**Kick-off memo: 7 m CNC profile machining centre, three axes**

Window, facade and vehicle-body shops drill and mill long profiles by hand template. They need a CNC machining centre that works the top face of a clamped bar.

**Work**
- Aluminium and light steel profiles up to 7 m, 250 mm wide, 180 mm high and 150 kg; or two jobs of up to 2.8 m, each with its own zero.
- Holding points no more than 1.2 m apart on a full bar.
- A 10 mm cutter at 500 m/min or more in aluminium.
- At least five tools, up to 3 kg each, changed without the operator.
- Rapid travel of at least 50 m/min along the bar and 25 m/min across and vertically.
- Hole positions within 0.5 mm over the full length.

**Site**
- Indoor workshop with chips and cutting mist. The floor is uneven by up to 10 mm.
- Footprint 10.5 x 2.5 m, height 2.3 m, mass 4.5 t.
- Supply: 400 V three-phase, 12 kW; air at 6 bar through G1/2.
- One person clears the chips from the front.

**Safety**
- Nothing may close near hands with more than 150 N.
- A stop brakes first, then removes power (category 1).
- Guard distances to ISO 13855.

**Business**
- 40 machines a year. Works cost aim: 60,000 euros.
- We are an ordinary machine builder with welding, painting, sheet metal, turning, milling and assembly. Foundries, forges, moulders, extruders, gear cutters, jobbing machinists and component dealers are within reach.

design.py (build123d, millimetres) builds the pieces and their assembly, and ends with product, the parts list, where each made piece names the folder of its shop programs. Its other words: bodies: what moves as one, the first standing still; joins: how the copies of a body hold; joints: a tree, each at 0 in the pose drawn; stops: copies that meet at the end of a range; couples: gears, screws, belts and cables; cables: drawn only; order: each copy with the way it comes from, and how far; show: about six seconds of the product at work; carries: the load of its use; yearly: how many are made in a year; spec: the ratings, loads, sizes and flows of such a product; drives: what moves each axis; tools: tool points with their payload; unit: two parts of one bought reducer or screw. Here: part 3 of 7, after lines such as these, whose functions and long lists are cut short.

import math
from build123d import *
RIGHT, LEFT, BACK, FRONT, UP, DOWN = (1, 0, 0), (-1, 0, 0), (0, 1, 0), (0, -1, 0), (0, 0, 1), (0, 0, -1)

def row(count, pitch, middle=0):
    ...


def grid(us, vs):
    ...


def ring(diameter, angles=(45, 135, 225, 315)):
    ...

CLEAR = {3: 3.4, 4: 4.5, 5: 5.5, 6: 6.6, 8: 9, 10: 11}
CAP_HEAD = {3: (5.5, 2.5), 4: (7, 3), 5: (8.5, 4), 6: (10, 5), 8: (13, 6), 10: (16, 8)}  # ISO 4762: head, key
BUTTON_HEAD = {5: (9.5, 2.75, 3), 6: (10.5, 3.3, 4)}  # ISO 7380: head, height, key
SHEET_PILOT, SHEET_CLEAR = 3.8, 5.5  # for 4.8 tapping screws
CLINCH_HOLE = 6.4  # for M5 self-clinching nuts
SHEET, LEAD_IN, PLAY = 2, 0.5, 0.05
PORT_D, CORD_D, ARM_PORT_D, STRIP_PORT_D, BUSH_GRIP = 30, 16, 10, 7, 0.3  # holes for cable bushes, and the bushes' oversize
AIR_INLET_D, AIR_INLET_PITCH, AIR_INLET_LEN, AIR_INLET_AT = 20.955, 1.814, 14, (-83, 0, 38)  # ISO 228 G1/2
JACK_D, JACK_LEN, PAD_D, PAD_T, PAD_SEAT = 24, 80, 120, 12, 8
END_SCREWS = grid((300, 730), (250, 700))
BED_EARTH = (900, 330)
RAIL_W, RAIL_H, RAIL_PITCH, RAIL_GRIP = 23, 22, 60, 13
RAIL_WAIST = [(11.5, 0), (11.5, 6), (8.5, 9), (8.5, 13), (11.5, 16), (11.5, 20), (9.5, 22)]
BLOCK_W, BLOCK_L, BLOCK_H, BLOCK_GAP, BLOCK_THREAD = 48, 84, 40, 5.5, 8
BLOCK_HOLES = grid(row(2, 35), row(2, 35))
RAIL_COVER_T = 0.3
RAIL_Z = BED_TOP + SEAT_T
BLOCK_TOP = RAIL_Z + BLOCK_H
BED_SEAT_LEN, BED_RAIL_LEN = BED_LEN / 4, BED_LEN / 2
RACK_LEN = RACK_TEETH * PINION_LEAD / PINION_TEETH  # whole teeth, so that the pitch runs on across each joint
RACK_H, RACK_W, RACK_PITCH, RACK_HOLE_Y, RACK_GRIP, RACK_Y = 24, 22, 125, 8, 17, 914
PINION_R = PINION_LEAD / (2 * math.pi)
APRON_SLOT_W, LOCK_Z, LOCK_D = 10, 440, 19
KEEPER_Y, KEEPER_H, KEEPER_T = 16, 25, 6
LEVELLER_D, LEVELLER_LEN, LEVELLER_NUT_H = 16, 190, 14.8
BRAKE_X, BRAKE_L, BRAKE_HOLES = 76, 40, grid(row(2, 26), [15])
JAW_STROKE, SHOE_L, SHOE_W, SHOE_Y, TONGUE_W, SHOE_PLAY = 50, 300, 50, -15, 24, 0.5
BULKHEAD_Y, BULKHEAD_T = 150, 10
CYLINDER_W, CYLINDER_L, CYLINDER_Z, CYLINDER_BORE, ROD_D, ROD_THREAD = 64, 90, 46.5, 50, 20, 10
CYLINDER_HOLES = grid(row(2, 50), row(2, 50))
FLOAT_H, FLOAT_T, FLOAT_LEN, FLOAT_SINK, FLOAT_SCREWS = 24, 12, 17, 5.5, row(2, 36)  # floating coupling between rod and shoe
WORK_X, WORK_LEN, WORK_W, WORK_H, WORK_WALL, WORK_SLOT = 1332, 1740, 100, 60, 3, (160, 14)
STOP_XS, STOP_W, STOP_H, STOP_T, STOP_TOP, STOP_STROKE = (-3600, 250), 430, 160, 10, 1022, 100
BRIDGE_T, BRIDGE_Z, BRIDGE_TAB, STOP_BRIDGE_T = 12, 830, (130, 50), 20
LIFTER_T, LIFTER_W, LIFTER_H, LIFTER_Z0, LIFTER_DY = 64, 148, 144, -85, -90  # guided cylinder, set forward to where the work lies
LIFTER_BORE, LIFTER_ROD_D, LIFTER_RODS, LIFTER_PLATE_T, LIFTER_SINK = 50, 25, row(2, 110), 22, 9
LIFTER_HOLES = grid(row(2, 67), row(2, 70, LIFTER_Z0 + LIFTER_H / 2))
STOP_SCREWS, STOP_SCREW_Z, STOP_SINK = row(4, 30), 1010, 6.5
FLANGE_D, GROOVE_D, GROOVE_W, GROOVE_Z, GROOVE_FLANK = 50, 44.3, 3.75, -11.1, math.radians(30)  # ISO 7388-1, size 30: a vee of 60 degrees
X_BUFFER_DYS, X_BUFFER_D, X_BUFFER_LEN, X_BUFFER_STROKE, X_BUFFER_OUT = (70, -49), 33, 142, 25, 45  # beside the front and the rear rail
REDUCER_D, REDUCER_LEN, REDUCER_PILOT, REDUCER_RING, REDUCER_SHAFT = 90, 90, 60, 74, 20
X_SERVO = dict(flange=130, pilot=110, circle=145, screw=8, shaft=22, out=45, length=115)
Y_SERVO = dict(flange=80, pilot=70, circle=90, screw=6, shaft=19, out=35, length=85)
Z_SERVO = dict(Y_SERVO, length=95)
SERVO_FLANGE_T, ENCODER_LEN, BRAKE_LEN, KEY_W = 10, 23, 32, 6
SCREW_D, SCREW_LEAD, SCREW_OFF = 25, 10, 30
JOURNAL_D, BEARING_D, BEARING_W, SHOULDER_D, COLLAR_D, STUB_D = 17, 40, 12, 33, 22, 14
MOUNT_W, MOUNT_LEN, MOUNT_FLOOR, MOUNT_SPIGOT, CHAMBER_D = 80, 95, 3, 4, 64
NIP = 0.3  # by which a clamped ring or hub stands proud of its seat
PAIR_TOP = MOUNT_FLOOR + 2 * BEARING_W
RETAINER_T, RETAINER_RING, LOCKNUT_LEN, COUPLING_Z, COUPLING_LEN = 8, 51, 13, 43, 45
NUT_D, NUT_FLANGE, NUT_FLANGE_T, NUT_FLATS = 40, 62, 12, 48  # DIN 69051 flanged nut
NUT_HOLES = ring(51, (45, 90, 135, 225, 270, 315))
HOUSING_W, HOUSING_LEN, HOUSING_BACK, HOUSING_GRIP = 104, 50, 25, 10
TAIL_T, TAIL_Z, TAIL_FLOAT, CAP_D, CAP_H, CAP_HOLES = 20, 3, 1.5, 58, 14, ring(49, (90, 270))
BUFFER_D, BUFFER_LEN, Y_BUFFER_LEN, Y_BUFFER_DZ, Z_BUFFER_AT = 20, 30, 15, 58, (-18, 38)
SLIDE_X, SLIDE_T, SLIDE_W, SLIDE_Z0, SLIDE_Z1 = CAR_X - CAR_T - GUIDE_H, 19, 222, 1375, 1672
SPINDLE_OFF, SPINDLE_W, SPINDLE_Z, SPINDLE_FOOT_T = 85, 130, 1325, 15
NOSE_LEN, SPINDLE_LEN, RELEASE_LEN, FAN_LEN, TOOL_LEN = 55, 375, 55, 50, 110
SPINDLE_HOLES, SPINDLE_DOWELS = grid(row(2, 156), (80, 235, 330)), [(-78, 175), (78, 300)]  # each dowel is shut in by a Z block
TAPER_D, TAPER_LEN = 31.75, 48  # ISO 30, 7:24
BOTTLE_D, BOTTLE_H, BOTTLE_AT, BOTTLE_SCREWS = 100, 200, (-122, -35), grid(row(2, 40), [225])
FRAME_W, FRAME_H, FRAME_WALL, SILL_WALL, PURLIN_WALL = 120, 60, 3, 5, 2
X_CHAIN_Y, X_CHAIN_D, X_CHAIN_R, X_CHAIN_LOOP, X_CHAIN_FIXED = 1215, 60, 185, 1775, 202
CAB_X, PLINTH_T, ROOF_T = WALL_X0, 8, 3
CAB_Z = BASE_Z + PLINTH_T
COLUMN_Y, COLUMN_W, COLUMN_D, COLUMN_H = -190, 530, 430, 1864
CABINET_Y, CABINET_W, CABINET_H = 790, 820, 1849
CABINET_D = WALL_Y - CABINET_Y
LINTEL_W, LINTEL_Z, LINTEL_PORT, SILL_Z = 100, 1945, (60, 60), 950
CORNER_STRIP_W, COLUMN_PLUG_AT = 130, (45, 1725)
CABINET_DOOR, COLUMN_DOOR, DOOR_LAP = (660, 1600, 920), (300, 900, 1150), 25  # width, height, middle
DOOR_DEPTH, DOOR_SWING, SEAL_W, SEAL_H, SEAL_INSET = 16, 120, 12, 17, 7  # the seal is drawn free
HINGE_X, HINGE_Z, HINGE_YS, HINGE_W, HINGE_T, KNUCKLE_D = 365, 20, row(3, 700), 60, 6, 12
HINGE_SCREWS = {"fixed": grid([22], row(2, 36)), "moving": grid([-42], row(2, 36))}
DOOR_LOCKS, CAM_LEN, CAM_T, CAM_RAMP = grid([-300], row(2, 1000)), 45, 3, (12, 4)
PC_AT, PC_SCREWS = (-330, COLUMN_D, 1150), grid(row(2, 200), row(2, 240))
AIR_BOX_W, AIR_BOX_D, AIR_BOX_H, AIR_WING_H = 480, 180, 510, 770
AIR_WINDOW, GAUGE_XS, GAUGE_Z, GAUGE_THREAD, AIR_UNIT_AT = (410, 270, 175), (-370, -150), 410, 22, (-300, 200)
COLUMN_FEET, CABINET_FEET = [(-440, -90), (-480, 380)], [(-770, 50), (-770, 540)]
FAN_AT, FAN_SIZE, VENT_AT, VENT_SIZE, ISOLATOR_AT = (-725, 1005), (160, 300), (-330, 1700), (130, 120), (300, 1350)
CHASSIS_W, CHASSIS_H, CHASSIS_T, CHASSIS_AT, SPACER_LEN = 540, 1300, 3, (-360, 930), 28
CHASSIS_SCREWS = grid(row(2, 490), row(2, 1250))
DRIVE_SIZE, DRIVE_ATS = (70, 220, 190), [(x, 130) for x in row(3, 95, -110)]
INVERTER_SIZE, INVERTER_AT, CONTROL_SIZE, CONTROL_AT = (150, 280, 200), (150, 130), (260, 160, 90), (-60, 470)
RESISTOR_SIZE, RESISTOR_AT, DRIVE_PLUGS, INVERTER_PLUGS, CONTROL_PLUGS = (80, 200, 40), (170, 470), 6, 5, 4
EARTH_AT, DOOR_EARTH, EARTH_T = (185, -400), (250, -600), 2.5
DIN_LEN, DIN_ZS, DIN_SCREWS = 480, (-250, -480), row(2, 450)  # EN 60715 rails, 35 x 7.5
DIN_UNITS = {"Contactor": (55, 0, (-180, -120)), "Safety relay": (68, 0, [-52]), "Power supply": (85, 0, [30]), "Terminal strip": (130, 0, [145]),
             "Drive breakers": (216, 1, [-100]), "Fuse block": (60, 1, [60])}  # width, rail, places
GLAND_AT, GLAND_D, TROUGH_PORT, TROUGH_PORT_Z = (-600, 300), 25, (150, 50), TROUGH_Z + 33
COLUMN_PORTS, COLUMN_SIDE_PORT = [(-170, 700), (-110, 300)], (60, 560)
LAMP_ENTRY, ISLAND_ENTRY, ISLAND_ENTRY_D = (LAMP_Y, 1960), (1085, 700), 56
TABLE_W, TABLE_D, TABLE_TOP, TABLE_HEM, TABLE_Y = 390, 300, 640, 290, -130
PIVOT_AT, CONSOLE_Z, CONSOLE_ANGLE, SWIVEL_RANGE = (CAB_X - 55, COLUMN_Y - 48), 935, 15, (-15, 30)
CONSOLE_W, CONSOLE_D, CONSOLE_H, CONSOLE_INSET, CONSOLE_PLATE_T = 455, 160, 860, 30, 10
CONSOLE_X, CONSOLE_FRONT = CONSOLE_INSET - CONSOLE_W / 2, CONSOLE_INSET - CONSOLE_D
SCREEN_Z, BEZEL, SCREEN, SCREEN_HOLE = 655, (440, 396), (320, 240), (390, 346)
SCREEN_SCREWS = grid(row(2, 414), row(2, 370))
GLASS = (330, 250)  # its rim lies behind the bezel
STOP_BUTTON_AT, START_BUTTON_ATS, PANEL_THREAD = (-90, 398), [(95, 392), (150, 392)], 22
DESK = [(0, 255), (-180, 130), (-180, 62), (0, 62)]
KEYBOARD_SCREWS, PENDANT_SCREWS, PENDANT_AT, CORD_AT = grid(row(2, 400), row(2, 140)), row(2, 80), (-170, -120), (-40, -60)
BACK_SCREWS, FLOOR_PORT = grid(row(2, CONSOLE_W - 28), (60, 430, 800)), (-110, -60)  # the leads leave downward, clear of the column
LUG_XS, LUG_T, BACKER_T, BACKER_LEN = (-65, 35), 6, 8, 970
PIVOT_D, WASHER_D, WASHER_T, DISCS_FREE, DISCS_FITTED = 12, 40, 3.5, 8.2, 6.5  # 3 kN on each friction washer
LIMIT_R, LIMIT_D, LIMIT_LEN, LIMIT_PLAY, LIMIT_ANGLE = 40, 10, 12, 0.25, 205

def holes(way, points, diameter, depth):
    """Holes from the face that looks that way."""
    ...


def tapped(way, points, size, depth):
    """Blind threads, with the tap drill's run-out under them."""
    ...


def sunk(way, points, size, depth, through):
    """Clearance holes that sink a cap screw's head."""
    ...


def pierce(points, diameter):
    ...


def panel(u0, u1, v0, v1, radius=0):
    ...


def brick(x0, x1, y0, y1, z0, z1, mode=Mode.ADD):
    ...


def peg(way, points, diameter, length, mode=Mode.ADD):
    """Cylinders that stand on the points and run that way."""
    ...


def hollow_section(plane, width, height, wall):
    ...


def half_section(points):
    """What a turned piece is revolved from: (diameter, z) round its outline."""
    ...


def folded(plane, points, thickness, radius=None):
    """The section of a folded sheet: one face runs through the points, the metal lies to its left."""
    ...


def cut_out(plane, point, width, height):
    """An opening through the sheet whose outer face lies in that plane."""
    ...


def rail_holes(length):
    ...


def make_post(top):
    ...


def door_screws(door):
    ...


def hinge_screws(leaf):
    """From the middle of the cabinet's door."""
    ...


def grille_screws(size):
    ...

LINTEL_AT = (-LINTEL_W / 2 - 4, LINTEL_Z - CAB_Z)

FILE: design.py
def make_cabinet_front():
    with BuildPart() as shell:
        extrude(folded(Plane.XY, [(-CABINET_W, 0), (0, 0), (0, CABINET_D)], SHEET), CABINET_H)
        for at, size in ((FAN_AT, FAN_SIZE), (VENT_AT, VENT_SIZE)):
            cut_out(Plane.XZ, at, size[0] - 30, size[1] - 36)
            holes(FRONT, [(at[0] + x, 0, at[1] + z) for x, z in grille_screws(size)], SHEET_PILOT, SHEET)
        cut_out(Plane.XZ, LINTEL_AT, *LINTEL_PORT)
        cut_out(Plane.YZ, (X_CHAIN_Y - CABINET_Y, TROUGH_PORT_Z - CAB_Z), *TROUGH_PORT)
        for (y, z), diameter in ((LAMP_ENTRY, PORT_D), (ISLAND_ENTRY, ISLAND_ENTRY_D)):
            holes(RIGHT, [(0, y - CABINET_Y, z - CAB_Z)], diameter, SHEET)
        holes(RIGHT, [(0, BED_EARTH[0] - CABINET_Y, BED_EARTH[1] - CAB_Z)], CLEAR[6], SHEET)
    return shell.part


def make_cabinet_back():
    width, height, middle = CABINET_DOOR
    with BuildPart() as shell:
        extrude(folded(Plane.XY, [(-SHEET, CABINET_D), (-CABINET_W, CABINET_D), (-CABINET_W, SHEET)], SHEET), CABINET_H)
        cut_out(Plane.XZ.offset(-CABINET_D), (-CABINET_W / 2, middle), width, height)
        holes(BACK, [(-CABINET_W / 2 - x, CABINET_D, middle + z) for x, z in hinge_screws("fixed")], CLINCH_HOLE, SHEET)
        cut_out(Plane.YZ.offset(-CABINET_W), ISOLATOR_AT, 66, 66)
        holes(LEFT, [(-CABINET_W, ISOLATOR_AT[0], ISOLATOR_AT[1] + z) for z in row(2, 84)], SHEET_PILOT, SHEET)
    return shell.part


def make_column_front():
    with BuildPart() as shell:
        extrude(folded(Plane.XY, [(-COLUMN_W, 0), (0, 0), (0, COLUMN_D)], SHEET), COLUMN_H)
        holes(FRONT, [(AIR_UNIT_AT[0] + x, 0, AIR_UNIT_AT[1]) for x in row(2, 190)], SHEET_PILOT, SHEET)
        holes(FRONT, [(x, 0, z) for x, z in COLUMN_PORTS], PORT_D, SHEET)
        holes(RIGHT, [(0, *COLUMN_SIDE_PORT)], PORT_D, SHEET)
        holes(RIGHT, [(0, *COLUMN_PLUG_AT)], CORD_D, SHEET)
    return shell.part


def make_column_back():
    width, height, middle = COLUMN_DOOR
    with BuildPart() as shell:
        extrude(folded(Plane.XY, [(-SHEET, COLUMN_D), (-COLUMN_W, COLUMN_D), (-COLUMN_W, SHEET)], SHEET), COLUMN_H)
        cut_out(Plane.YZ.offset(-COLUMN_W), (COLUMN_D / 2, middle), width, height)
        holes(LEFT, [(-COLUMN_W, COLUMN_D / 2 + y, z) for y, z in door_screws(COLUMN_DOOR)], SHEET_PILOT, SHEET)
        cut_out(Plane.XZ.offset(-COLUMN_D), LINTEL_AT, *LINTEL_PORT)
        holes(BACK, [(PC_AT[0] + x, COLUMN_D, PC_AT[2] + z) for x, z in PC_SCREWS], CLEAR[5], SHEET)
    return shell.part


def make_cabinet_door():
    """A folded pan, measured from the cabinet's face."""
    wide, high = (size / 2 + DOOR_LAP for size in CABINET_DOOR[:2])
    with BuildPart() as door:
        for plane, half, length in ((Plane.XZ, wide, high), (Plane.YZ, high, wide)):
            extrude(folded(plane, [(half, SHEET), (half, DOOR_DEPTH), (-half, DOOR_DEPTH), (-half, SHEET)], SHEET), length - 5, both=True)
        for places, diameter in ((hinge_screws("moving"), CLINCH_HOLE), (DOOR_LOCKS, PANEL_THREAD + 0.4), ([DOOR_EARTH], CLEAR[5])):
            holes(UP, [(x, y, DOOR_DEPTH) for x, y in places], diameter, SHEET)
    return door.part


def make_column_door():
    width, height, middle = COLUMN_DOOR
    with BuildPart() as sheet:
        with BuildSketch():
            RectangleRounded(width + 2 * DOOR_LAP, height + 2 * DOOR_LAP, 8)
            pierce([(x, z - middle) for x, z in door_screws(COLUMN_DOOR)], SHEET_CLEAR)
        extrude(amount=SHEET)
    return sheet.part


def make_cabinet_plinth():
    with BuildPart() as plinth:
        with BuildSketch():
            panel(-CABINET_W, 0, 0, CABINET_D, 4)
            pierce(CABINET_FEET, LEVELLER_D)
            pierce([GLAND_AT], GLAND_D)
        extrude(amount=-PLINTH_T)
    return plinth.part


def make_column_plinth():
    with BuildPart() as plinth:
        with BuildSketch():
            panel(-COLUMN_W, 0, 0, COLUMN_D, 4)
            panel(-AIR_BOX_W, 0, -AIR_BOX_D, 20, 4)
            pierce(COLUMN_FEET, LEVELLER_D)
        extrude(amount=-PLINTH_T)
    return plinth.part


def make_roof(width, depth):
    with BuildPart() as roof:
        with BuildSketch():
            panel(-width, 0, 0, depth, 4)
        extrude(amount=ROOF_T)
    return roof.part


def make_cabinet_roof():
    return make_roof(CABINET_W, CABINET_D)


def make_column_roof():
    return make_roof(COLUMN_W, COLUMN_D)


def make_air_box_roof():
    return make_roof(AIR_BOX_W - SHEET, AIR_BOX_D)


RECESS_D = CABINET_Y - COLUMN_Y - COLUMN_D


def make_lintel():
    with BuildPart() as lintel:
        extrude(hollow_section(Plane.XZ, LINTEL_W, LINTEL_W, FRAME_WALL), RECESS_D)
    return lintel.part


def make_corner_strip():
    """Stiffens the cabinet's corner under the lintel."""
    with BuildPart() as strip:
        with BuildSketch(Plane.XZ):
            panel(-CORNER_STRIP_W - 4, -4, SILL_Z - CAB_Z, LINTEL_Z - LINTEL_W / 2 - CAB_Z)
        extrude(amount=ROOF_T)
    return strip.part


def make_recess_panel():
    """Closes the end of the bed between column and cabinet, and ties both to it."""
    with BuildPart() as sheet:
        extrude(folded(Plane.XZ, [(0, 0), (0, SILL_Z - CAB_Z), (-400, SILL_Z - CAB_Z)], ROOF_T), RECESS_D)
        holes(RIGHT, [(0, y - CABINET_Y, z - CAB_Z) for y, z in END_SCREWS], CLEAR[8], ROOF_T)
    return sheet.part


def make_air_box():
    width, height, middle = AIR_WINDOW
    with BuildPart() as box:
        extrude(folded(Plane.XY, [(-AIR_BOX_W, 0), (-AIR_BOX_W, -AIR_BOX_D), (0, -AIR_BOX_D), (0, 0)], SHEET), AIR_BOX_H)
        with BuildSketch(Plane.YZ):
            panel(12 - AIR_BOX_D, 0, AIR_BOX_H, AIR_WING_H)
        extrude(amount=-SHEET)
        cut_out(Plane.XZ.offset(AIR_BOX_D), (-AIR_BOX_W / 2, middle), width, height)
        holes(FRONT, [(x, -AIR_BOX_D, GAUGE_Z) for x in GAUGE_XS], GAUGE_THREAD + 0.4, SHEET)
    return box.part


def make_side_table():
    with BuildPart() as table:
        extrude(folded(Plane.YZ, [(TABLE_D / 2, -30), (TABLE_D / 2, 0), (-TABLE_D / 2, 0), (-TABLE_D / 2, -TABLE_HEM)], SHEET), -TABLE_W)
    return table.part


def make_table_leg():
    return make_post(TABLE_TOP - SHEET)


def make_chassis_spacer():
    with BuildPart() as spacer:
        revolve(half_section([(0, 0), (25, 0), (25, SPACER_LEN - LEAD_IN), (25 - 2 * LEAD_IN, SPACER_LEN), (0, SPACER_LEN)]))
        tapped(UP, [(0, 0, SPACER_LEN)], 8, 17)
    return spacer.part


def lug_screws(size):
    return grid([0], row(2, size[1] + 20))


CHASSIS_UNITS = [*((DRIVE_SIZE, at) for at in DRIVE_ATS), (INVERTER_SIZE, INVERTER_AT), (CONTROL_SIZE, CONTROL_AT), (RESISTOR_SIZE, RESISTOR_AT)]
CHASSIS_HOLES = [*((at[0] + x, at[1] + y) for size, at in CHASSIS_UNITS for x, y in lug_screws(size)), *grid(DIN_SCREWS, DIN_ZS)]


def make_chassis():
    with BuildPart() as chassis:
        with BuildSketch():
            RectangleRounded(CHASSIS_W, CHASSIS_H, 6)
            pierce(CHASSIS_SCREWS, CLEAR[8])
            pierce(CHASSIS_HOLES, CLINCH_HOLE)
            pierce([EARTH_AT], CLEAR[5])
        extrude(amount=CHASSIS_T)
    return chassis.part


# ---------------------------------------------------------------- Console

def make_swivel_lug():
    """The curved slot ends the console's swing."""
    reach, play = COLUMN_Y - PIVOT_AT[1], math.degrees(LIMIT_PLAY / LIMIT_R)
    with BuildPart() as lug:
        with BuildSketch() as outline:
            panel(*LUG_XS, -55, reach)
            fillet(outline.vertices().group_by(Axis.Y)[0], 20)
            pierce([(0, 0)], PIVOT_D)
            with BuildLine(mode=Mode.PRIVATE) as swing:
                CenterArc((0, 0), LIMIT_R, LIMIT_ANGLE + CONSOLE_ANGLE + SWIVEL_RANGE[0] + play, SWIVEL_RANGE[1] - SWIVEL_RANGE[0] - 2 * play)
            SlotArc(swing.edge(), LIMIT_D + 2 * LIMIT_PLAY, mode=Mode.SUBTRACT)
        extrude(amount=LUG_T / 2, both=True)
    return lug.part


def make_lug_backer():
    """Inside the column, behind both lugs."""
    with BuildPart() as backer:
        with BuildSketch():
            panel(*LUG_XS, 0, BACKER_T)
        extrude(amount=BACKER_LEN / 2, both=True)
    return backer.part


def make_friction_washer():
    with BuildPart() as washer:
        revolve(half_section([(PIVOT_D + 0.2, 0), (WASHER_D, 0), (WASHER_D, WASHER_T), (PIVOT_D + 0.2, WASHER_T)]))
    return washer.part


def make_console_plate(port=None):
    with BuildPart() as plate:
        with BuildSketch():
            panel(CONSOLE_INSET - CONSOLE_W, CONSOLE_INSET, CONSOLE_FRONT, CONSOLE_INSET, 4)
            pierce([(0, 0)], 10)
            pierce(ring(2 * LIMIT_R, [LIMIT_ANGLE]), 8)
            if port:
                pierce([port], PORT_D)
        extrude(amount=CONSOLE_PLATE_T)
    return plate.part


def make_console_floor():
    return make_console_plate(FLOOR_PORT)


def make_console_shell():
    """Measured from the middle of its front."""
    half = CONSOLE_W / 2
    with BuildPart() as shell:
        extrude(folded(Plane.XY.offset(CONSOLE_PLATE_T), [(24 - half, CONSOLE_D), (-half, CONSOLE_D), (-half, 0), (half, 0), (half, CONSOLE_D), (half - 24, CONSOLE_D)], SHEET), CONSOLE_H - 2 * CONSOLE_PLATE_T)
        cut_out(Plane.XZ, (0, SCREEN_Z), *SCREEN_HOLE)
        cut_out(Plane.XZ, (0, 150), 200, 90)
        holes(FRONT, [(x, 0, SCREEN_Z + z) for x, z in SCREEN_SCREWS], SHEET_PILOT, SHEET)
        holes(FRONT, [(x, 0, z) for x, z in (STOP_BUTTON_AT, *START_BUTTON_ATS)], PANEL_THREAD + 0.4, SHEET)
        holes(BACK, [(x, CONSOLE_D, z) for x, z in BACK_SCREWS], SHEET_PILOT, SHEET)
    return shell.part


def make_console_back():
    with BuildPart() as back:
        with BuildSketch(Plane.XZ):
            panel(4 - CONSOLE_W / 2, CONSOLE_W / 2 - 4, 2, CONSOLE_H - 2, 4)
            pierce(BACK_SCREWS, SHEET_CLEAR)
        extrude(amount=-SHEET)
    return back.part


DESK_SLOPE = math.atan2(DESK[0][1] - DESK[1][1], DESK[0][0] - DESK[1][0])
DESK_TOP = Plane((0, (DESK[0][0] + DESK[1][0]) / 2, (DESK[0][1] + DESK[1][1]) / 2), x_dir=RIGHT, z_dir=(0, -math.sin(DESK_SLOPE), math.cos(DESK_SLOPE)))


def make_desk():
    short = SHEET * math.sin(DESK_SLOPE)
    start = (DESK[0][0] - short, DESK[0][1] - short * math.tan(DESK_SLOPE))
    with BuildPart() as desk:
        extrude(folded(Plane.YZ, [start, *DESK[1:3]], SHEET), CONSOLE_W / 2 - 6, both=True)
        with BuildSketch(DESK_TOP):
            with Locations(*KEYBOARD_SCREWS):
                Circle(SHEET_PILOT / 2)
            Circle(15)
        extrude(amount=-SHEET, mode=Mode.SUBTRACT)
    return desk.part


def make_desk_floor():
    with BuildPart() as floor:
        with BuildSketch():
            panel(6 - CONSOLE_W / 2, CONSOLE_W / 2 - 6, DESK[2][0] + SHEET, 0)
            pierce([(PENDANT_AT[0], PENDANT_AT[1] + y) for y in PENDANT_SCREWS], SHEET_PILOT)
            pierce([CORD_AT], CORD_D)
        extrude(amount=SHEET)
    return floor.part


def make_desk_side():
    with BuildPart() as side:
        with BuildSketch(Plane.YZ) as outline:
            Polygon(*DESK, align=None)
            fillet(outline.vertices().group_by(Axis.X)[0], 4)
        extrude(amount=SHEET / 2, both=True)
    return side.part


# ---------------------------------------------------------------- Standard parts

def hexagon(across_flats, z0, z1, mode=Mode.ADD):
    with BuildSketch(Plane.XY.offset(z0)) as section:
        RegularPolygon(across_flats / 2, 6, major_radius=False)
    extrude(section.sketch, z1 - z0, mode=mode)


def turned(*outline):
    with BuildPart() as part:
        revolve(half_section(outline))
    return part.part


def make_ring(bore, outside, z0, z1):
    return turned((bore, z0), (outside, z0), (outside, z1), (bore, z1))


def make_screw(kind, size, length):
    with BuildPart() as screw:
        peg(DOWN, [(0, 0, 0)], size, length)
        if kind == "ISO4762":
            head, key = CAP_HEAD[size]
            peg(UP, [(0, 0, 0)], head, size)
            hexagon(key, 0.45 * size, size, Mode.SUBTRACT)
        elif kind == "ISO7380":
            head, height, key = BUTTON_HEAD[size]
            revolve(half_section([(0, 0), (head, 0), (head, 0.15 * height), (0.8 * head, 0.65 * height), (0.45 * head, height), (0, height)]))
            hexagon(key, 0.35 * height, height, Mode.SUBTRACT)
        else:
            revolve(half_section([(0, 0), (9.1, 0), (9.1, 2.3), (6.1, 4), (0, 4)]))
            brick(-2.4, 2.4, -0.5, 0.5, 2, 4, Mode.SUBTRACT)
            brick(-0.5, 0.5, -2.4, 2.4, 2, 4, Mode.SUBTRACT)
    return screw.part


def make_clinch_nut():
    with BuildPart() as nut:
        revolve(half_section([(5, -0.9), (CLINCH_HOLE, -0.9), (CLINCH_HOLE, 0), (8.7, 0), (8.7, 2), (5, 2)]))
    return nut.part


def make_nut(size, across_flats, height):
    with BuildPart() as nut:
        hexagon(across_flats, 0, height)
        Hole(size / 2)
    return nut.part


def make_stop_nut(size, across_flats, height, overall):
    """With a nylon ring."""
    with BuildPart() as nut:
        hexagon(across_flats, 0, height)
        revolve(half_section([(0, height), (0.94 * across_flats, height), (0.8 * across_flats, overall), (0, overall)]))
        Hole(size / 2)
    return nut.part


def make_shoulder_screw(diameter, length, size, thread_len):
    """ISO 7379."""
    head, top = diameter + 6, length + diameter - 3
    with BuildPart() as screw:
        revolve(half_section([(0, -thread_len), (size, -thread_len), (size, 0), (diameter - PLAY, 0), (diameter - PLAY, length), (head, length), (head, top), (0, top)]))
        hexagon(diameter / 2, top - 4.5, top, Mode.SUBTRACT)
    return screw.part


def make_jack_screw():
    with BuildPart() as screw:
        peg(UP, [(0, 0, 0)], JACK_D, JACK_LEN)
        hexagon(17, JACK_LEN, JACK_LEN + 15)
    return screw.part


def make_leveller():
    with BuildPart() as foot:
        revolve(half_section([(0, 0), (90, 0), (90, 6), (40, 16), (LEVELLER_D, 16), (LEVELLER_D, LEVELLER_LEN), (0, LEVELLER_LEN)]))
        hexagon(19, 16, 28)
    return foot.part


def make_buffer(length):
    return turned((0, -10), (6, -10), (6, 0), (BUFFER_D, 0), (BUFFER_D, length - 2), (BUFFER_D - 4, length), (0, length))


def make_x_buffer():
    """Hydraulic, measured from its button; drawn with its rod out."""
    body, end = -X_BUFFER_STROKE - 8, -X_BUFFER_LEN
    return turned((0, 0), (15, 0), (17, -1), (17, -8), (8, -8), (8, body), (X_BUFFER_D, body), (X_BUFFER_D, end + 8), (20, end + 8), (20, end), (0, end))


def make_rail(length, cover=0):
    """A rail with a cover strip is lower by that strip."""
    with BuildPart() as rail:
        with BuildSketch(Plane.YZ):
            Polygon(*RAIL_WAIST, *[(-y, z) for y, z in RAIL_WAIST[::-1]], align=None)
            with Locations((0, RAIL_H - cover + 1)):
                Rectangle(RAIL_W, 2, mode=Mode.SUBTRACT)
        extrude(amount=length / 2, both=True)
        sunk(UP, [(x, 0, RAIL_H) for x in rail_holes(length)], 6, RAIL_H - RAIL_GRIP, RAIL_H)
    return rail.part


def make_rail_cover():
    """Self-adhesive stainless tape, which keeps chips out of the screws' counterbores."""
    half = RAIL_WAIST[-1][0]
    with BuildPart() as strip:
        brick(-BED_RAIL_LEN / 2, BED_RAIL_LEN / 2, -half, half, RAIL_H - RAIL_COVER_T, RAIL_H)
    return strip.part


def rail_way():
    with BuildSketch(Plane.YZ) as way:
        side = [(y + PLAY, z + PLAY * (z == RAIL_H)) for y, z in RAIL_WAIST]
        Polygon(*side, *[(-y, z) for y, z in side[::-1]], align=None)
    return way.sketch


def make_block():
    with BuildPart() as block:
        brick(-29, 29, -BLOCK_W / 2, BLOCK_W / 2, BLOCK_GAP, BLOCK_H)
        brick(-BLOCK_L / 2, BLOCK_L / 2, 1 - BLOCK_W / 2, BLOCK_W / 2 - 1, BLOCK_GAP, BLOCK_H - 1.5)  # ball returns and wipers
        extrude(rail_way(), BLOCK_L, both=True, mode=Mode.SUBTRACT)
        holes(UP, [(x, y, BLOCK_H) for x, y in BLOCK_HOLES], 6, BLOCK_THREAD)
    return block.part


def make_rail_brake():
    with BuildPart() as brake:
        brick(-BRAKE_L / 2, BRAKE_L / 2, -30, 30, BLOCK_GAP, BLOCK_H)
        extrude(rail_way(), BRAKE_L, both=True, mode=Mode.SUBTRACT)
        holes(UP, [(x, y, BLOCK_H) for x, y in BRAKE_HOLES], 6, BLOCK_THREAD)
    return brake.part


def make_rack():
    with BuildPart() as rack:
        brick(-RACK_LEN / 2, RACK_LEN / 2, 0, RACK_W, 0, RACK_H)
        sunk(UP, [(x, RACK_HOLE_Y, RACK_H) for x in row(round(RACK_LEN / RACK_PITCH), RACK_PITCH)], 6, RACK_H - RACK_GRIP, RACK_H)
    return rack.part


def key(shaft, z0, z1, mode=Mode.ADD):
    """A DIN 6885 key in a shaft, or its keyway."""
    brick(-KEY_W / 2, KEY_W / 2, 0, shaft / 2 + (2.5 if mode == Mode.ADD else 2.8), z0, z1, mode)


PINION_Z = RAIL_Z + 1 - BLOCK_TOP


def make_pinion():
    with BuildPart() as pinion:
        revolve(half_section([(REDUCER_SHAFT, 0), (2 * (PINION_R - 0.1), 0), (2 * (PINION_R - 0.1), RACK_H), (REDUCER_SHAFT, RACK_H)]))
        key(REDUCER_SHAFT, 0, RACK_H, Mode.SUBTRACT)
    return pinion.part


def make_reducer_case():
    flange, top = X_SERVO["flange"], REDUCER_LEN
    with BuildPart() as case:
        revolve(half_section([(0, -3), (REDUCER_PILOT - 0.02, -3), (REDUCER_PILOT - 0.02, 0), (REDUCER_D, 0), (REDUCER_D, top), (0, top)]))
        brick(-flange / 2, flange / 2, -flange / 2, flange / 2, top - 18, top)
        revolve(half_section([(0, -3), (26.1, -3), (26.1, 17.9), (70.2, 17.9), (70.2, 39), (34.1, 39), (34.1, 54.9), (50.1, 54.9), (50.1, 67.1), (34.1, 67.1), (34.1, top - 4), (X_SERVO["pilot"], top - 4), (X_SERVO["pilot"], top), (0, top)]), mode=Mode.SUBTRACT)
        holes(DOWN, [(x, y, 0) for x, y in ring(REDUCER_RING)], 6, 14)
        holes(UP, [(x, y, top) for x, y in ring(X_SERVO["circle"])], 8, 18)
    return case.part


def make_reducer_input():
    bore, depth = X_SERVO["shaft"], REDUCER_LEN - X_SERVO["out"] - 1
    with BuildPart() as sun:
        revolve(half_section([(0, 22), (12, 22), (12, 39.1), (34, 39.1), (34, 55), (50, 55), (50, 67), (34, 67), (34, REDUCER_LEN - 5), (bore, REDUCER_LEN - 5), (bore, depth), (0, depth)]))
        key(bore, depth, REDUCER_LEN, Mode.SUBTRACT)
    return sun.part


def make_reducer_output():
    with BuildPart() as carrier:
        revolve(half_section([(0, PINION_Z + NIP), (REDUCER_SHAFT, PINION_Z + NIP), (REDUCER_SHAFT, PINION_Z + RACK_H), (26, PINION_Z + RACK_H), (26, 18), (70, 18), (70, 38.9), (12.2, 38.9), (12.2, 21), (0, 21)]))
        key(REDUCER_SHAFT, PINION_Z + 2, PINION_Z + RACK_H - 2)
        holes(DOWN, [(0, 0, PINION_Z + NIP)], 6, 19)
    return carrier.part


def servo_body(servo, z0, z1):
    with BuildSketch(Plane.XY.offset(z0)) as section:
        RegularPolygon(servo["flange"] / 2 - 1, 8, major_radius=False, rotation=22.5)
    extrude(section.sketch, z1 - z0)


def make_servo_case(servo):
    flange, length, pilot = servo["flange"], servo["length"], servo["pilot"] - 0.02
    with BuildPart() as case:
        with BuildSketch():
            RectangleRounded(flange, flange, 6)
            pierce(ring(servo["circle"]), CLEAR[servo["screw"]])
        extrude(amount=SERVO_FLANGE_T)
        peg(DOWN, [(0, 0, 0)], pilot, 3)
        servo_body(servo, SERVO_FLANGE_T, length)
        peg(LEFT, [(1 - flange / 2, 0, length - 18)], 24, 22)  # M23 power socket
        peg(UP, [(0, 0, -3)], servo["shaft"] + 0.1, length + 3, Mode.SUBTRACT)
        peg(UP, [(0, 0, 15)], flange / 2 + 1, length - 26, Mode.SUBTRACT)
    return case.part


def make_servo_rotor(servo, tail=0):
    shaft, drum, length = servo["shaft"], servo["flange"] / 2, servo["length"]
    with BuildPart() as rotor:
        revolve(half_section([(0, -servo["out"]), (shaft, -servo["out"]), (shaft, 15.1), (drum, 15.1), (drum, length - 11.1), (shaft, length - 11.1), (shaft, length + tail + 10), (0, length + tail + 10)]))
        key(shaft, 2 - servo["out"], -10)
    return rotor.part


def make_encoder(servo):
    with BuildPart() as cap:
        servo_body(servo, 0, ENCODER_LEN)
        peg(LEFT, [(1 - servo["flange"] / 2, 0, ENCODER_LEN / 2)], 18, 20)  # M17 signal socket
        holes(DOWN, [(0, 0, 0)], servo["shaft"] + 0.2, 11)
    return cap.part


def make_z_brake():
    with BuildPart() as brake:
        servo_body(Z_SERVO, 0, BRAKE_LEN)
        Hole((Z_SERVO["shaft"] + 0.1) / 2)
    return brake.part

def make_ball_screw(span):
    thread_end, tail = PAIR_TOP + LOCKNUT_LEN + 1, TAIL_Z + BEARING_W - span
    return turned((0, -span), (JOURNAL_D, -span), (JOURNAL_D, tail), (COLLAR_D, tail), (COLLAR_D, tail + 12), (SCREW_D, tail + 12), (SCREW_D, -20), (COLLAR_D, -20), (COLLAR_D, MOUNT_FLOOR),
                  (JOURNAL_D, MOUNT_FLOOR), (JOURNAL_D, thread_end), (STUB_D, thread_end), (STUB_D, thread_end + 18), (0, thread_end + 18))


def make_ball_nut():
    with BuildPart() as nut:
        with BuildSketch():
            Circle(NUT_FLANGE / 2)
            Rectangle(NUT_FLATS, NUT_FLANGE, mode=Mode.INTERSECT)
            pierce(NUT_HOLES, CLEAR[6])
        extrude(amount=-NUT_FLANGE_T)
        peg(UP, [(0, 0, 0)], NUT_D - 0.03, HOUSING_LEN - 2)
        Hole(SCREW_D / 2 + PLAY)
    return nut.part


def make_locknut():
    with BuildPart() as nut:
        revolve(half_section([(JOURNAL_D, 0), (23, 0), (23, 2), (28, 2), (28, LOCKNUT_LEN), (JOURNAL_D, LOCKNUT_LEN)]))
        holes(UP, [(x, y, LOCKNUT_LEN) for x, y in ring(22.5)], 3, 4)
    return nut.part


def make_coupling():
    bore, step = Y_SERVO["shaft"], MOUNT_LEN - Y_SERVO["out"] - COUPLING_Z - 0.5
    with BuildPart() as coupling:
        revolve(half_section([(STUB_D, 0), (40, 0), (40, 14), (34, 14), (34, COUPLING_LEN - 14), (40, COUPLING_LEN - 14), (40, COUPLING_LEN), (bore, COUPLING_LEN), (bore, step), (STUB_D, step)]))
        key(bore, step, COUPLING_LEN, Mode.SUBTRACT)
    return coupling.part


# ---------------------------------------------------------------- Electrospindle, measured up from its gauge plane

def make_spindle_housing():
    half = SPINDLE_W / 2
    with BuildPart() as housing:
        with BuildSketch(Plane.XY.offset(NOSE_LEN)) as section:
            Rectangle(SPINDLE_W, SPINDLE_W)
            chamfer(section.vertices().group_by(Axis.X)[0], 14)
            with Locations(*grid(row(6, 16, 6), (-half, half))):
                Rectangle(6, 8, mode=Mode.SUBTRACT)  # cooling grooves
        extrude(amount=SPINDLE_LEN - NOSE_LEN)
        revolve(half_section([(0, 2), (78, 2), (90, 10), (90, NOSE_LEN), (0, NOSE_LEN)]))
        brick(SPINDLE_OFF - SPINDLE_FOOT_T, SPINDLE_OFF, -90, 90, NOSE_LEN + 5, SLIDE_Z1 - SPINDLE_Z)
        brick(half, SPINDLE_OFF, -50, 50, NOSE_LEN + 5, SLIDE_Z1 - SPINDLE_Z)
        brick(-half - 30, -half, -10, 50, SPINDLE_LEN - 90, SPINDLE_LEN - 10)  # terminal box
        revolve(half_section([(0, 2), (45.4, 2), (45.4, 14), (75, 14), (75, 46), (62, 46), (62, 80), (100, 80), (100, 320), (50, 320), (50, 330), (62, 330), (62, 344), (50, 344), (50, SPINDLE_LEN), (0, SPINDLE_LEN)]), mode=Mode.SUBTRACT)
        holes(RIGHT, [(SPINDLE_OFF, y, z) for y, z in SPINDLE_HOLES], CLEAR[8], SPINDLE_FOOT_T)
        holes(RIGHT, [(SPINDLE_OFF, y, z) for y, z in SPINDLE_DOWELS], 6.02, SPINDLE_FOOT_T - 2)
        holes(LEFT, [(-half, y, z) for y, z in BOTTLE_SCREWS], 6, 12)
    return housing.part


def make_spindle_shaft():
    neck = TAPER_D - TAPER_LEN * 7 / 24
    return turned((TAPER_D, 0), (45, 0), (45, 300), (35, 300), (35, 352), (24, 352), (24, 200), (12.2, 200), (12.2, 92), (24, 92), (24, TAPER_LEN), (neck, TAPER_LEN))


def make_drawbar():
    """With the four fingers that grip the pull stud."""
    with BuildPart() as bar:
        revolve(half_section([(0, 74), (14, 74), (14, 66), (12, 66), (12, 64), (15, 60), (18, 60), (18, 84), (12, 84), (12, 340), (23.6, 340), (23.6, 350), (12, 350), (12, 364), (0, 364)]))
        brick(-10, 10, -1, 1, 60, 74, Mode.SUBTRACT)
        brick(-1, 1, -10, 10, 60, 74, Mode.SUBTRACT)
    return bar.part


def make_release_cylinder():
    return turned((20.2, 0), (96, 0), (96, RELEASE_LEN), (0, RELEASE_LEN), (0, RELEASE_LEN - 10), (80, RELEASE_LEN - 10), (80, 8), (20.2, 8))


def make_release_piston():
    return turned((0, -8), (20, -8), (20, 25), (80, 25), (80, RELEASE_LEN - 10), (0, RELEASE_LEN - 10))


def make_spindle_fan():
    with BuildPart() as fan:
        revolve(half_section([(0, 0), (124, 0), (124, FAN_LEN - 10), (108, FAN_LEN), (0, FAN_LEN)]))
        with BuildSketch(Plane.XY.offset(FAN_LEN)):
            with PolarLocations(35, 12):
                SlotOverall(30, 7)
        extrude(amount=-20, mode=Mode.SUBTRACT)
    return fan.part


def make_tool_holder():
    neck, root = TAPER_D - TAPER_LEN * 7 / 24, GROOVE_W / 2
    rim = root + (FLANGE_D - GROOVE_D) / 2 * math.tan(GROOVE_FLANK)
    return turned((0, 72), (11, 72), (13, 70), (13, 66), (9, 66), (9, 52), (17, 52), (17, TAPER_LEN), (neck, TAPER_LEN), (TAPER_D, 0), (TAPER_D, -3.2), (FLANGE_D, -3.2),
                  (FLANGE_D, GROOVE_Z + rim), (GROOVE_D, GROOVE_Z + root), (GROOVE_D, GROOVE_Z - root), (FLANGE_D, GROOVE_Z - rim), (FLANGE_D, -19.1),
                  (40, -19.1), (40, -40), (50, -40), (50, -58), (42, -63), (10, -63), (10, -35), (0, -35))


def make_mist_bottle():
    """The lubricator and its lug; the nozzle aims at the cutter from above the forks of the tool rack."""
    x, y = BOTTLE_AT
    with BuildPart() as bottle:
        with Locations((x, y, 0)):
            Cylinder(BOTTLE_D / 2, BOTTLE_H, align=(Align.CENTER, Align.CENTER, Align.MIN))
        fillet(bottle.edges().filter_by(GeomType.CIRCLE), 25)
        peg(UP, [(x, y, BOTTLE_H)], 44, 12)
        brick(-SPINDLE_W / 2 - 5, -SPINDLE_W / 2, -45, 30, 150, BOTTLE_SCREWS[0][1] + 12)
        brick(x + 35, -SPINDLE_W / 2 - 5, y - 8, y + 8, 150, 170)
        holes(LEFT, [(-SPINDLE_W / 2 - 5, *at) for at in BOTTLE_SCREWS], CLEAR[6], 5)
        peg((-x, -y, -200), [(0.75 * x, 0.75 * y, 45)], 7, 46)
    return bottle.part


# ---------------------------------------------------------------- Pneumatic and electric units

def make_cylinder():
    half = CYLINDER_W / 2
    with BuildPart() as barrel:
        with BuildSketch(Plane.XZ):
            RectangleRounded(CYLINDER_W, CYLINDER_W, 5)
            pierce(CYLINDER_HOLES, CLEAR[6])
        extrude(amount=-CYLINDER_L)
        brick(-15, 15, CYLINDER_L, CYLINDER_L + 28, -18, half - 12)  # port block with the piloted check valve
        peg(BACK, [(0, 0, 0)], ROD_D + 0.1, 14, Mode.SUBTRACT)
        peg(BACK, [(0, 14, 0)], CYLINDER_BORE, JAW_STROKE + 21, Mode.SUBTRACT)
    return barrel.part


ROD_OUT = BULKHEAD_Y + BULKHEAD_T - SHOE_Y - SHOE_L / 2 - FLOAT_LEN


def make_piston():
    head = 14.5 + JAW_STROKE
    with BuildPart() as piston:
        peg(BACK, [(0, -ROD_OUT, 0)], ROD_D, ROD_OUT + head)
        peg(BACK, [(0, head, 0)], CYLINDER_BORE - 0.1, 20)
        holes(FRONT, [(0, -ROD_OUT, 0)], ROD_THREAD, 16)
    return piston.part


def make_rod_coupling():
    """Its stud floats sideways in its plate, so that the rod only pushes and pulls; drawn as one."""
    with BuildPart() as coupling:
        brick(-SHOE_W / 2, SHOE_W / 2, -FLOAT_H / 2, FLOAT_H / 2, 0, FLOAT_T)
        hexagon(17, FLOAT_T, FLOAT_LEN)
        peg(UP, [(0, 0, FLOAT_LEN)], ROD_THREAD, 13)
        sunk(UP, [(x, 0, FLOAT_T) for x in FLOAT_SCREWS], 5, FLOAT_SINK, FLOAT_T)
    return coupling.part


LIFTER_PLATE_Z = STOP_SCREW_Z - LIFTER_PLATE_T / 2 - BRIDGE_Z


def make_lifter():
    with BuildPart() as body:
        brick(0, LIFTER_T, -LIFTER_W / 2, LIFTER_W / 2, LIFTER_Z0, LIFTER_Z0 + LIFTER_H)
        peg(UP, [(LIFTER_T / 2, y, LIFTER_Z0) for y in LIFTER_RODS], LIFTER_ROD_D + PLAY, LIFTER_H, Mode.SUBTRACT)
        peg(UP, [(LIFTER_T / 2, 0, LIFTER_Z0 + 12)], LIFTER_BORE, STOP_STROKE + 15, Mode.SUBTRACT)
        peg(DOWN, [(LIFTER_T / 2, 0, LIFTER_Z0 + LIFTER_H)], ROD_D + 0.1, 20, Mode.SUBTRACT)
        sunk(RIGHT, [(LIFTER_T, y, z) for y, z in LIFTER_HOLES], 8, LIFTER_SINK, LIFTER_T)
    return body.part


def make_lifter_rods():
    head = LIFTER_Z0 + 12 + STOP_STROKE
    with BuildPart() as rods:
        brick(2, LIFTER_T + 2, -LIFTER_W / 2, LIFTER_W / 2, LIFTER_PLATE_Z, LIFTER_PLATE_Z + LIFTER_PLATE_T)
        peg(DOWN, [(LIFTER_T / 2, y, LIFTER_PLATE_Z) for y in LIFTER_RODS], LIFTER_ROD_D, 205)
        peg(UP, [(LIFTER_T / 2, 0, head)], ROD_D, LIFTER_PLATE_Z - head)
        peg(UP, [(LIFTER_T / 2, 0, head)], LIFTER_BORE - 0.1, 15)
        holes(RIGHT, [(LIFTER_T + 2, y, STOP_SCREW_Z - BRIDGE_Z) for y in STOP_SCREWS], 6, 15)
    return rods.part


def make_workpiece():
    with BuildPart() as bar:
        extrude(hollow_section(Plane.YZ.shift_origin((0, WORK_W / 2, WORK_H / 2)), WORK_W, WORK_H, WORK_WALL), WORK_LEN / 2, both=True)
        with BuildSketch(Plane.XY.offset(WORK_H)):
            with Locations((-572, WORK_W / 2)):
                SlotOverall(*WORK_SLOT)
        extrude(amount=-WORK_WALL, mode=Mode.SUBTRACT)
    return bar.part


def make_unit(width, height, depth, screws, size=5):
    """A cased unit that is screwed on from behind."""
    with BuildPart() as unit:
        with BuildSketch():
            RectangleRounded(width, height, 4)
        extrude(amount=depth)
        holes(DOWN, [(x, y, 0) for x, y in screws], size, 12)
    return unit.part


def make_lugged_unit(width, height, depth, screws, ports=0):
    """A cased unit with a lug for each screw, and a column of plugs on its face."""
    with BuildPart() as unit:
        with BuildSketch():
            RectangleRounded(width, height, 4)
        extrude(amount=depth)
        with BuildSketch():
            with Locations(*screws):
                Rectangle(24, 24)
            pierce(screws, CLEAR[5])
        extrude(amount=3)
        for y in row(ports, height / max(ports, 1)):
            brick(-10, 10, y - 14, y + 14, depth, depth + 14)
    return unit.part


def make_din_rail():
    with BuildPart() as rail:
        extrude(folded(Plane.YZ, [(-17.5, 6.5), (-13.5, 6.5), (-13.5, 0), (13.5, 0), (13.5, 6.5), (17.5, 6.5)], 1, 0.5), DIN_LEN / 2, both=True)
        holes(DOWN, [(x, 0, 0) for x in DIN_SCREWS], CLEAR[5], 1)
    return rail.part


def make_din_unit(name):
    half = DIN_UNITS[name][0] / 2
    with BuildPart() as unit:
        brick(-half, half, -45, 45, 7.5, {"Terminal strip": 50, "Fuse block": 60, "Drive breakers": 75}.get(name, 110))
        with BuildSketch(Plane.YZ):
            for s in (-1, 1):
                Polygon((s * 17.5, 7.5), (s * 17.5, 6.5), (s * 16.9, 6.5), (s * 17.7, 4), (s * 19, 4), (s * 19, 7.5), align=None)
        extrude(amount=half, both=True)
    return unit.part


def make_earth_lug():
    with BuildPart() as lug:
        with BuildSketch():
            Circle(6)
            panel(-3, 3, 0, 20)
            pierce([(0, 0)], 5.3)
        extrude(amount=EARTH_T)
        peg(BACK, [(0, 10, 3)], 6, 10)
    return lug.part


def make_bush(hole, wall):
    """Rubber; lines a cable's hole in a wall whose outside is at z = 0."""
    bore, seat = hole - 2 * min(hole / 10, 1.5), hole + BUSH_GRIP
    return turned((bore, -wall - 1), (seat - 0.6, -wall - 1), (seat, -wall - 0.2), (seat, 0), (hole + min(hole / 6, 4), 0), (hole + min(hole / 6, 4), 1.5), (bore, 1.5))


def make_edge_grommet(width, height, leads=()):
    """Open, or with leads a membrane that seals round each of them."""
    with BuildPart() as frame:
        with BuildSketch():
            RectangleRounded(width + 8, height + 8, 10)
        extrude(amount=2)
        with BuildSketch():
            RectangleRounded(width + BUSH_GRIP, height + BUSH_GRIP, 6)
        extrude(amount=-6)
        with BuildSketch():
            RectangleRounded(width - 6, height - 6, 4)
        extrude(amount=-6, both=not leads, mode=Mode.SUBTRACT)
        for x, diameter in leads:
            holes(UP, [(x, 0, 2)], diameter, 2)
    return frame.part


def make_entry(hole, leads):
    """A bush with a membrane that seals round each lead."""
    with BuildPart() as entry:
        add(make_bush(hole, SHEET))
        peg(UP, [(0, 0, 0)], hole, 1.5)
        for (x, y), diameter in leads:
            holes(UP, [(x, y, 1.5)], diameter, 1.5)
    return entry.part


def make_inverter():
    width, height, _ = INVERTER_SIZE
    with BuildPart() as inverter:
        add(make_lugged_unit(*INVERTER_SIZE, lug_screws(INVERTER_SIZE), INVERTER_PLUGS))
        for x in row(13, 11):
            brick(x - 4, x + 4, -height / 2, height / 2, 6, 70, Mode.SUBTRACT)  # air ways between the heat sink's fins
    return inverter.part


def make_grille(size, depth):
    with BuildPart() as grille:
        with BuildSketch():
            RectangleRounded(*size, 8)
        extrude(amount=10)
        with BuildSketch():
            RectangleRounded(size[0] - 31, size[1] - 37, 6)
        extrude(amount=-depth)
        with BuildSketch(Plane.XY.offset(10)):
            with GridLocations(0, 14, 1, int((size[1] - 50) / 14)):
                Rectangle(size[0] - 44, 7)
        extrude(amount=-10 - depth, mode=Mode.SUBTRACT)
        sunk(UP, [(x, y, 10) for x, y in grille_screws(size)], 5, 6, 10)
    return grille.part


def make_isolator():
    with BuildPart() as switch:
        with BuildSketch():
            RectangleRounded(76, 100, 6)
            pierce(grid([0], row(2, 84)), SHEET_CLEAR)
        extrude(amount=4)
        with BuildSketch():
            RectangleRounded(65, 65, 6)
        extrude(amount=-75)
        peg(UP, [(0, 0, 4)], 58, 10)
        brick(-7, 7, -28, 28, 14, 36)
    return switch.part


def make_gland():
    with BuildPart() as gland:
        revolve(half_section([(0, -PLINTH_T), (GLAND_D, -PLINTH_T), (GLAND_D, 0), (30, 0), (30, 24), (24, 30), (0, 30)]))
        hexagon(30, 0, 6)
        Hole(8.1)
    return gland.part


def make_screen_case():
    with BuildPart() as case:
        with BuildSketch():
            RectangleRounded(*BEZEL, 6)
        extrude(amount=10)
        with BuildSketch():
            RectangleRounded(SCREEN_HOLE[0] - 1, SCREEN_HOLE[1] - 1, 6)
        extrude(amount=-55)
        brick(-SCREEN[0] / 2, SCREEN[0] / 2, -SCREEN[1] / 2, SCREEN[1] / 2, 6, 10, Mode.SUBTRACT)
        brick(-GLASS[0] / 2 - 2, GLASS[0] / 2 + 2, -GLASS[1] / 2 - 2, GLASS[1] / 2 + 2, 1, 6, Mode.SUBTRACT)
        sunk(UP, [(x, y, 10) for x, y in SCREEN_SCREWS], 5, 6, 10)
    return case.part


def make_screen_glass():
    with BuildPart() as glass:
        brick(-GLASS[0] / 2, GLASS[0] / 2, -GLASS[1] / 2, GLASS[1] / 2, 2, 5)
    return glass.part


def make_screen_gasket():
    """Drawn free: the bezel squeezes it by a fifth."""
    with BuildPart() as gasket:
        brick(-GLASS[0] / 2 - 2, GLASS[0] / 2 + 2, -GLASS[1] / 2 - 2, GLASS[1] / 2 + 2, 0.75, 6.25)
        brick(-SCREEN[0] / 2, SCREEN[0] / 2, -SCREEN[1] / 2, SCREEN[1] / 2, 0, 10, Mode.SUBTRACT)
        add(make_screen_glass(), mode=Mode.SUBTRACT)
    return gasket.part


def make_keyboard():
    with BuildPart() as board:
        with BuildSketch():
            RectangleRounded(425, 170, 6)
            pierce(KEYBOARD_SCREWS, SHEET_CLEAR)
        extrude(amount=4)
        with BuildSketch(Plane.XY.offset(4)):
            with Locations((-55, 0)):
                RectangleRounded(262, 128, 4)
                RectangleRounded(250, 116, 2, mode=Mode.SUBTRACT)
                with GridLocations(20, 21, 12, 5):
                    Rectangle(16, 17)
        extrude(amount=3)
        peg(UP, [(115, y, 4) for y in row(3, 42)], 28, 12)  # start, stop, reset
        peg(UP, [(165, 15, 4)], 36, 24)  # feed override
    return board.part


def make_pendant():
    with BuildPart() as pendant:
        add(make_lugged_unit(100, 56, 30, grid([0], PENDANT_SCREWS)))
        with BuildSketch(Plane.XY.offset(30)):
            RectangleRounded(92, 50, 18)
        extrude(amount=290)
    return pendant.part


def make_button(head, height, thread, depth):
    return turned((0, -depth), (thread, -depth), (thread, 0), (head, 0), (head, height / 2), (head - 8, height / 2), (head - 8, height), (0, height))


def make_stop_button():
    return turned((0, -45), (PANEL_THREAD, -45), (PANEL_THREAD, 0), (30, 0), (30, 16), (42, 16), (42, 26), (30, 32), (0, 32))


def make_legend(width, height, bore):
    with BuildPart() as plate:
        with BuildSketch():
            RectangleRounded(width, height, 4)
            pierce([(0, 0)], bore + 0.4)
        extrude(amount=1)
    return plate.part


def make_air_unit():
    """Shut-off valve, filter regulator and pressure switch, with a G1/2 inlet."""
    with BuildPart() as unit:
        add(make_lugged_unit(166, 60, 70, grid(row(2, 190), [0])))
        peg(FRONT, [(x, -30, 38) for x in (-40, 40)], 46, 95)
        peg(BACK, [(-40, 30, 38)], 40, 45)
        holes(LEFT, [AIR_INLET_AT], AIR_INLET_D, AIR_INLET_LEN)
    return unit.part


def make_panel_lock():
    with BuildPart() as lock:
        revolve(half_section([(0, -20), (LOCK_D, -20), (LOCK_D, 0), (32, 0), (30, 5), (0, 5)]))
        brick(-4, 4, -4, 4, 2, 5, Mode.SUBTRACT)
    return lock.part


def make_lock_cam():
    behind = KEEPER_Y + KEEPER_T
    with BuildPart() as cam:
        hexagon(24, -behind, -SHEET)
        brick(-10, 10, -38, 10, -behind - 3, -behind)
        holes(UP, [(0, 0, -SHEET)], LOCK_D, 19)
    return cam.part


def make_door_seal():
    width, height = (size + 2 * SEAL_INSET for size in CABINET_DOOR[:2])
    with BuildPart() as seal:
        with BuildSketch(Plane.XY.offset(DOOR_DEPTH - SHEET)):
            RectangleRounded(width + 2 * SEAL_W, height + 2 * SEAL_W, 2 * SEAL_W)
            RectangleRounded(width, height, SEAL_W, mode=Mode.SUBTRACT)
        extrude(amount=-SEAL_H)
    return seal.part


def make_fixed_leaf():
    """With the pin, and two horns that end the door's swing; measured from the pin."""
    r, top, third = KNUCKLE_D / 2, DOOR_DEPTH - HINGE_Z + HINGE_T, HINGE_W / 3
    horn = [tuple(Vector(-reach, top).rotate(Axis.Z, -DOOR_SWING))[:2] for reach in (r + 2, r + 8)]
    with BuildPart() as leaf:
        with BuildSketch(Plane.XZ):
            Circle(r)
            Polygon((-r, -HINGE_Z), (14, -HINGE_Z), (14, 8), horn[1], horn[0], (r - 2, 2), (-r, 0), align=None)
        extrude(amount=HINGE_W / 2, both=True)
        brick(-r, 15, -third / 2, third / 2, HINGE_T - HINGE_Z, 15, Mode.SUBTRACT)
        brick(0, 34, -HINGE_W / 2, HINGE_W / 2, -HINGE_Z, HINGE_T - HINGE_Z)
        peg(BACK, [(0, -third / 2, 0)], r, third)
        holes(UP, [(x, y, HINGE_T - HINGE_Z) for x, y in HINGE_SCREWS["fixed"]], CLEAR[5], HINGE_T)
    return leaf.part


def make_moving_leaf():
    r, low, half = KNUCKLE_D / 2, DOOR_DEPTH - HINGE_Z, HINGE_W / 6 - PLAY
    with BuildPart() as leaf:
        brick(-52, -r - 1, -HINGE_W / 2, HINGE_W / 2, low, low + HINGE_T)
        brick(-r - 1, 0, -half, half, low, low + HINGE_T)
        peg(BACK, [(0, -half, 0)], KNUCKLE_D, 2 * half)
        holes(BACK, [(0, half, 0)], r + 2 * PLAY, 2 * half)
        holes(UP, [(x, y, low + HINGE_T) for x, y in HINGE_SCREWS["moving"]], CLEAR[5], HINGE_T)
    return leaf.part


CAM_Z = -DOOR_DEPTH - SHEET


def make_door_lock():
    """Half of its end is cut back, for the cam's quarter turn."""
    with BuildPart() as lock:
        revolve(half_section([(12.1, CAM_Z + PLAY), (PANEL_THREAD, CAM_Z + PLAY), (PANEL_THREAD, 0), (28, 0), (26, 5), (12.1, 5)]))
        brick(-12, 12, 0, 12, CAM_Z, CAM_Z + 3, Mode.SUBTRACT)
    return lock.part


def make_door_cam():
    """With its spindle, which a square key turns; the tongue's edges are bent back into ramps that draw the door onto its seal."""
    (run, drop), half = CAM_RAMP, 9
    face = [(-half - run, CAM_Z - drop), (-half, CAM_Z), (half, CAM_Z), (half + run, CAM_Z - drop)]
    with BuildPart() as cam:
        with BuildSketch(Plane.YZ.offset(-CAM_LEN)):
            Polygon(*[(y, z - CAM_T) for y, z in face], *face[::-1], align=None)
        extrude(amount=CAM_LEN / 2)
        brick(-CAM_LEN, 11, -half, half, CAM_Z - CAM_T, CAM_Z)
        peg(UP, [(0, 0, CAM_Z)], 12, -CAM_Z - 3)
        brick(-4, 4, -4, 4, -3, 4)
        brick(0, 9, 0, 7, CAM_Z, CAM_Z + 2.5)
    return cam.part


def make_blow_gun():
    with BuildPart() as gun:
        brick(-10, 24, -9, 9, -4, 0)
        with BuildSketch(Plane.XZ):
            Polygon((14, -4), (24, -4), (70, -28), (118, -50), (112, -72), (142, -140), (116, -150), (88, -84), (74, -110), (66, -106), (74, -62), (58, -40), align=None)
        extrude(amount=9, both=True)
        holes(UP, [(0, 0, 0)], CLEAR[5], 4)
    return gun.part


def make_knob():
    with BuildPart() as knob:
        revolve(half_section([(0, -16), (6, -16), (6, 0), (16, 0), (16, 22), (40, 26), (40, 38), (0, 40)]))
        holes(UP, [(x, y, 40) for x, y in ring(48, range(0, 360, 60))], 14, 20)
    return knob.part
